**Elastic-tread idler roller for packing and film lines**

**Who needs it**
- Builders and maintainers of conveyors, labelling machines and film machines.
- They need an unpowered roller that guides or supports a belt, board or web without marking it.

**Must fit**
- Fixed 12 mm axle, tolerance g6, slid straight through on site. We supply no axle.
- Overall length 170 mm between axle collars. Collar faces are 16 to 18.5 mm across, set with 0.2 to 0.5 mm end play.
- Tread diameter 55 mm ±0.2, fixed by the belt line.

**Duty**
- 1,000 N from a belt 150 mm wide, which may wander 8 mm either way.
- 200 N side thrust, either way.
- Up to 1.5 m/s, both directions.
- 20,000 running hours between bearing changes.

**Performance**
- Drag at the tread no more than 1 N under full load, so light webs turn it.
- Tread run-out no more than 0.2 mm.
- Mass no more than 1.6 kg, for one-handed fitting.
- No marks on white board or pale film.
- Worn bearings replaceable in an ordinary workshop, without heat.

**Environment**
- Indoors, 5 to 40 °C, with paper dust.
- Wiped weekly with a damp cloth and mild soap, never hosed. No rust may reach the goods.

**Volume and cost**
- 2,000 a year, in batches.
- Factory cost aim €35; moulds and fixtures up to €6,000 in all.

**Making it**
- We are a general machine-parts firm with metal cutting, sheet metal, welding, plastics and rubber work, and finishing. Suppliers offer castings, forgings, extrusions, bar, tube, plating, grinding and standard parts.

## Design

## What a wandering belt does to the ends

The axle stands still, so the roller needs a bearing near each end. With 10 mm wide bearings flush with the ends, their centres are 160 mm apart.

- **Belt load:** at 8 mm off centre, the busier end takes 1,000 × (80 + 8) / 160 = 550 N.
- **Side thrust:** 200 N at the tread, 27.5 mm from the axis, tips the roller and adds 200 × 27.5 / 160 = 34 N. The worst radial load is 584 N, with 200 N along the axis.
- **Speed:** one turn passes π × 55 = 172.8 mm, so 1.5 m/s is 521 rpm.

## Choosing what turns, and what it is made of

| Choice | Options | Decision |
|---|---|---|
| Running on the axle | Plastic bushes; ball bearings | At a friction of 0.15, bushes drag 0.15 × 1,000 × 6 / 27.5 = 33 N at the tread. The limit is 1 N. Ball bearings. |
| Bearing size | 6001; 6201 | A 6001, rated about 5.1 kN, reaches about 14,000 to 16,000 hours. A 6201 passes 20,000. |
| Body | Drilled bar; thin tube with end housings; thick tube | A 43 mm bar drilled 14 mm weighs about 1.6 kg before cover and bearings. End housings add two turned pieces and two more fits to keep true. Thick tube. |
| Body metal | Aluminium; plated mild steel; 304 stainless | Aluminium outgrows the bearing when warm. Plating must be kept out of the seats. 304. |
| Tread | Rubber sleeve; moulded thermoplastic; cast polyurethane | A slipped-on sleeve can creep under rolling load. An injection mould that takes the core would probably use up the tooling money. Cast polyurethane, bonded. |

The aluminium case turns on the bearing fit. From 20 to 40 °C, an aluminium seat grows about 11 × 10⁻⁶ × 32 × 20 = 0.007 mm more than the bearing. That is all the grip a light press has at mean sizes. Boring it tighter would squeeze the bearings in a cold hall. Stainless grows only about 0.003 mm more.

## Two bearings held by one shoulder each

I take the 6201ZZ: 12 mm bore, 32 mm outside, 10 mm wide, rated 6.8 kN dynamic and 3.05 kN static. The equivalent load is 0.56 × 584 + 1.7 × 200 = 667 N. Life is (6,800 / 667)³ = 1,060 million turns, or about 34,000 hours at 521 rpm. Static safety is 3,050 / 584 = 5.2.

Metal shields suit dry dust. Rubbing seals would keep out more water but add drag that a light web must overcome.

The outer rings turn under a load of fixed direction, so a loose ring would creep in its seat. The seats are 31.988 mm, the middle of M7, which is 0.012 mm tight on a 32 mm ring. At those sizes it holds the ring without adhesive, so no heat is needed to release it.

Each seat is 10 mm deep and ends at a shoulder with a 28 mm bore. The shoulder touches only the outer ring. Its 0.4 mm corner radius stays clear of the bearing's 0.6 mm corner. Side thrust pushes the shoulder outward against the bearing, which passes it to the collar. Thrust therefore seats the bearing more firmly, and no circlip is needed.

The inner rings are flush with the ends and meet the collars directly. The shields are sunk 0.3 mm and have an 18.8 mm opening, so an 18.5 mm collar clears them.

I fit no spacer between the inner rings. A loose 16 mm sleeve would drop (28 − 16) / 2 = 6 mm off the axis and block the axle on site. The price is that the inner rings must never be clamped together. An M12 nut at 10 Nm pulls about 10 / (0.2 × 0.012) = 4,200 N, far above the roughly 760 N, a quarter of its static rating, that so small a bearing should take along its axis. The specified end play avoids this.

## Sharing 11.5 mm between steel and tread

From the 32 mm bearing to the 55 mm tread there are 11.5 mm of radius. A 43 mm core leaves 5.5 mm of steel round each seat and 6 mm of cover.

Bending does not set the core. Even with the full load at mid-span, the moment is 1,000 × 160 / 4 = 40,000 Nmm, and the stress is 40,000 × 21.5 / 137,600 = 6 MPa. The thick wall buys a one-piece body with both seats cut in it, at a cost in mass that the brief allows.

The cover is polyurethane of 90 Shore A, without carbon black, to avoid dark marks. That hardness is meant to hold its shape under the belt; how far it dents has still to be worked out for the belt's angle of wrap. It is bonded over π × 43 × 170 = 23,000 mm², so 200 N of side thrust puts only 0.009 MPa of shear on the bond. Its outer edges have 0.5 mm chamfers, which leave 169 mm of plain tread. The belt needs 150 + 2 × 8 = 166 mm.

## Making 2,000 a year without a costly mould

| Piece | Count | Material | Process | What it asks of the shape |
|---|---|---|---|---|
| Core | 1 | Stainless steel 304 | Saw tube; turn and bore one end at a time; blast and prime the outside | Plain outside; short seats reached from each end; through bore left as bought |
| Cover | 1 | Cast polyurethane | Pour oversize round the core, cure, turn | Even wall; ends flush with the core |
| Bearing 6201ZZ | 2 | Bearing steel 100Cr6 | Bought | Standard seats and shoulders |

For the second end, the core is gripped in a collet on its turned outside, which keeps the two seats in line.

The cover is poured upright in an open tube mould at about 57 mm diameter, leaving 1 mm to turn off all round. A steel mandrel sits in both seats from the pour to the last cut, so the tread is turned true to the surfaces that the bearings will use. Fine turning also avoids a separate grinding operation.

Curing takes about 16 hours at 100 °C. At 250 working days, 2,000 a year is 8 a day, so about ten simple moulds and mandrels keep pace with an overnight cure.

## Bearings go in last

1. Turn the core, mask its seats and ends, then blast and prime the outside.
2. Fit the mandrel, pour and cure the cover, and turn it.
3. Remove the mandrel; clean and gauge the seats.
4. Slide both bearings over an 11.994 mm gauge bar, the size of the largest g6 axle, then press in the first, pushing on its outer ring only.
5. Turn the roller over, support that outer ring and press in the second bearing.
6. Check spin and run-out, and pass the gauge bar through the whole roller.

This order keeps the bearing grease out of the oven.

## Check against the brief

| Target | Verdict |
|---|---|
| 12 g6 axle passes through | To be tested with the gauge bar. The largest axle in the smallest standard bearing bore is 0.002 mm tight, so any bearing that stops the bar must be set aside before pressing, at the cost of a few rejects. |
| 170 mm long, collars 16 to 18.5 mm | Met: inner ring faces 170 mm apart; shields clear the largest collar |
| Tread 55 mm ±0.2 | Drawn at 55 mm; to be tested on turned covers |
| 1,000 N with 8 mm wander, and 200 N thrust | Met for core and bearings: 6 MPa, where 304 bears about 200 MPa in yield or fatigue; static safety 5.2, where 1 to 2 is usual. Cover to be tested. |
| 1.5 m/s, both ways | Bearings met at 521 rpm, where a shielded 6201 allows about 20,000; heat in the cover to be tested |
| 20,000 hours | Bearing fatigue met, about 34,000 hours; grease life to be tested |
| Drag up to 1 N | To be tested. Ball friction is about 0.0015 × 1,000 × 6 / 27.5 = 0.33 N, before grease drag and flexing of the cover. |
| Run-out up to 0.2 mm | To be tested |
| Mass up to 1.6 kg | Met: about 1.37 kg |
| No marks on goods | To be tested on white board and pale film |
| Bearings replaceable without heat | To be tested. A thin drift from the far end drives out the old bearing, which is scrapped. |
| 5 to 40 °C, dust | Fit and shields to be tested at both ends of the range |
| Damp wiping, no rust on goods | To be tested. Core and cover do not rust in this use; the bearing rings can if left wet. |
| €35 each, €6,000 tooling | Not costed. One-piece tube core, stock bearings and open moulds serve it. Both totals must be worked out from suppliers' prices before release. |

These weak spots stay open:

- M7 runs from 0.011 mm loose to 0.025 mm tight on standard bearings. A pairing that slips in by hand or spins stiffly gets another bearing. The seat needs narrower limits, chosen together with the bearing's clearance, so that every ring grips at 40 °C and still spins freely at 5 °C.
- The shields are not watertight. If damp wiping brings out rust, stainless 6201 bearings must take over, and the life be worked out again at their rating.
- The inner rings depend on the fitter leaving end play. A fitting note must go with each roller, asking for 0.2 to 0.5 mm by feeler gauge.

design.py (build123d, millimetres) builds the pieces and their assembly, and ends with product, the parts list, where each made piece names the folder of its shop programs. Its other words: bodies: what moves as one, the first standing still; joins: how the copies of a body hold; joints: a tree, each at 0 in the pose drawn; order: each copy with the way it comes from, and how far; show: about six seconds of the product at work; stands: false if it is held, hung or bolted down; mounted: what a wall, door or bench holds; part_of: the larger machine; in_place: wound, tied or threaded where it sits; carries: the load of its use; yearly: how many are made in a year; spec: the ratings, loads, sizes and flows of such a product.

FILE: design.py
"""Polyurethane-covered idler roller on two 6201ZZ bearings, for a fixed 12 mm axle."""
from build123d import *


# Ball bearing 6201ZZ to ISO 15; its balls, cage and grease lie behind the shields
BEARING_BORE = 12  # takes the conveyor's axle, 12 g6
BEARING_D = 32
BEARING_W = 10
BEARING_CORNER = 0.6
INNER_RING_D = 18.4
SHIELD_D = 28
SHIELD_GAP = 0.2  # running gap round the inner ring
SHIELD_SINK = 0.3  # below the faces of the rings
RIM_W = 0.8  # rolled rim that holds the shield in the outer ring
RIM_ROUND = 0.25
SEAM_W = 0.15  # between the rim and the outer ring
GROOVE_W = 1  # between the rim and the flat of the shield
GROOVE_DEPTH = 0.7
SHIELD_EDGE = 0.6
SLITS = 9  # round the rim
SLIT_W = 0.5

# Cover
ROLLER_D = 55
LENGTH = 170
COVER_CHAMFER = 0.5

# Core
CORE_D = 43
CORE_BORE = 28  # leaves shoulders that touch the outer rings only
INTERFERENCE = 0.012  # a light press, which holds the turning outer ring and leaves the balls their play
SEAT_D = BEARING_D - INTERFERENCE  # housing seat 6201, bored to the middle of ISO 286 32 M7
SEAT_DEPTH = BEARING_W  # the bearings end flush
SEAT_CHAMFER = 0.5
SEAT_CORNER = 0.4  # at the shoulder, clear of the bearing's corner

AXIS_HEIGHT = ROLLER_D / 2


def make_core():
    """Stainless tube with a bearing seat in each end."""
    with BuildPart() as core:
        with BuildSketch():
            Circle(CORE_D / 2)
            Circle(CORE_BORE / 2, mode=Mode.SUBTRACT)
        extrude(amount=LENGTH)
        with BuildSketch(Plane.XY, Plane.XY.offset(LENGTH - SEAT_DEPTH)):
            Circle(SEAT_D / 2)
        extrude(amount=SEAT_DEPTH, mode=Mode.SUBTRACT)
        seats = core.edges().filter_by(GeomType.CIRCLE).group_by(SortBy.RADIUS)[1].sort_by(Axis.Z)
        chamfer([seats[0], seats[-1]], SEAT_CHAMFER)
        fillet(seats[1:-1], SEAT_CORNER)
    return core.part


def make_cover():
    """Polyurethane of 90 Shore A, cast on the blasted and primed core and trimmed flush with it."""
    with BuildPart() as cover:
        with BuildSketch():
            Circle(ROLLER_D / 2)
        extrude(amount=LENGTH)
        chamfer(cover.edges().filter_by(GeomType.CIRCLE), COVER_CHAMFER)
        Hole(CORE_D / 2)
    return cover.part


def make_bearing_outer_ring():
    """Outer ring with the two shields that turn with it, solid between them"""
    shield_face = Plane.XY.offset(SHIELD_SINK)
    rim_inside = SHIELD_D / 2 - RIM_W
    with BuildPart() as ring:
        with BuildSketch():
            Circle(BEARING_D / 2)
        extrude(amount=BEARING_W / 2)
        fillet(ring.edges().sort_by(Axis.Z)[0], BEARING_CORNER)
        with BuildSketch():
            Circle(SHIELD_D / 2)
        extrude(amount=SHIELD_SINK, mode=Mode.SUBTRACT)
        with BuildSketch(shield_face):
            Circle(SHIELD_D / 2)
            Circle(SHIELD_D / 2 - SEAM_W, mode=Mode.SUBTRACT)
            Circle(rim_inside)
            Circle(rim_inside - GROOVE_W, mode=Mode.SUBTRACT)
        extrude(amount=GROOVE_DEPTH, mode=Mode.SUBTRACT)
        flat_edge, *rim_edges = ring.edges().filter_by(shield_face).group_by(Axis.Z)[1].sort_by(SortBy.RADIUS)
        fillet(flat_edge, SHIELD_EDGE)
        fillet(rim_edges, RIM_ROUND)
        with BuildSketch(shield_face):
            with PolarLocations(rim_inside, SLITS, start_angle=90):
                Rectangle(RIM_W + GROOVE_W, SLIT_W)
            Circle(SHIELD_D / 2, mode=Mode.INTERSECT)
        extrude(amount=GROOVE_DEPTH, mode=Mode.SUBTRACT)
        Hole(INNER_RING_D / 2 + SHIELD_GAP)
        mirror(about=Plane.XY.offset(BEARING_W / 2))
    return ring.part


def make_bearing_inner_ring():
    """Inner ring, which stands still on the axle."""
    with BuildPart() as ring:
        with BuildSketch():
            Circle(INNER_RING_D / 2)
        extrude(amount=BEARING_W)
        Hole(BEARING_BORE / 2)
        fillet(ring.edges(Select.LAST).filter_by(GeomType.CIRCLE), BEARING_CORNER)
    return ring.part


if __name__ == "__main__":
    near_end = Location((-LENGTH / 2, 0, AXIS_HEIGHT), (0, 90, 0))
    far_end = Location((LENGTH / 2, 0, AXIS_HEIGHT), (0, -90, 0))  # second bearing
    outer_ring, inner_ring = make_bearing_outer_ring(), make_bearing_inner_ring()
    assembly = Compound(children=[
        near_end * make_core(),  # Core-1
        near_end * make_cover(),  # Cover-1
        near_end * outer_ring,  # Bearing outer ring-1
        near_end * inner_ring,  # Bearing inner ring-1
        far_end * outer_ring,  # Bearing outer ring-2
        far_end * inner_ring,  # Bearing inner ring-2
    ])

product = {
    "name": "Polyurethane-covered idler roller 55 x 170",
    "yearly": 2000,
    "part_of": "conveyor",
    "pieces": {
        "Core": {"folder": "core", "material": "stainless steel 304", "finish": "stainless steel"},
        "Cover": {"folder": "cover", "material": "cast polyurethane", "finish": "#82a56a plastic"},  # a matt elastomer of 90 Shore A
        # The plated sheet shields, balls and cage count with the outer ring
        "Bearing outer ring": {"bought": "BEARING 6201ZZ", "material": "bearing steel 100Cr6", "finish": "ground steel", "grams": 26},
        "Bearing inner ring": {"bought": "BEARING 6201ZZ", "material": "bearing steel 100Cr6", "finish": "ground steel", "grams": 11},
    },
    "bodies": {
        "inner rings": ["Bearing inner ring-1", "Bearing inner ring-2"],
        "roller": ["Core-1", "Cover-1", "Bearing outer ring-1", "Bearing outer ring-2"],
    },
    "joins": [
        ["Cover-1", "Core-1", "overmould"],  # poured in an open mould and bonded by primer on the blasted core
        ["Bearing outer ring-1", "Core-1", "press"],
        ["Bearing outer ring-2", "Core-1", "press"],
    ],
    "joints": [
        {"name": "rotation", "type": "hinge", "on": "inner rings", "moves": "roller",
         "at": [0, 0, AXIS_HEIGHT], "axis": [1, 0, 0]},
    ],
    "order": [
        {"put": ["Core-1"]},
        {"put": ["Cover-1"], "in_place": "poured"},
        {"put": ["Bearing outer ring-1", "Bearing inner ring-1"], "from": [-1, 0, 0], "travel": 2 * SEAT_DEPTH},
        {"put": ["Bearing outer ring-2", "Bearing inner ring-2"], "from": [1, 0, 0], "travel": 2 * SEAT_DEPTH},
    ],
    "show": [{"move": {"rotation": 1080}, "seconds": 6, "steady": True}],
    "stands": False,
    # The inner rings slide on the conveyor's axle between its collars, whose faces are 16 to 18.5 across,
    # with 0.2 to 0.5 of end play; the axle's screws clamp the frame to the axle, never the rings
    "mounted": ["Bearing inner ring-1", "Bearing inner ring-2"],
    "carries": [{"on": ["Cover-1"], "newtons": 1000}],
    "spec": {
        "size": [LENGTH, ROLLER_D, ROLLER_D],
        "grams": 1365,
        "mates": [["Bearing inner ring-1", "bearing 6201"], ["Bearing inner ring-2", "bearing 6201"],
                  ["Core-1", "housing seat 6201"]],
        "loads": [{"on": "Cover-1", "newtons": 200, "way": [1, 0, 0]}],  # side thrust of the belt
    },
}
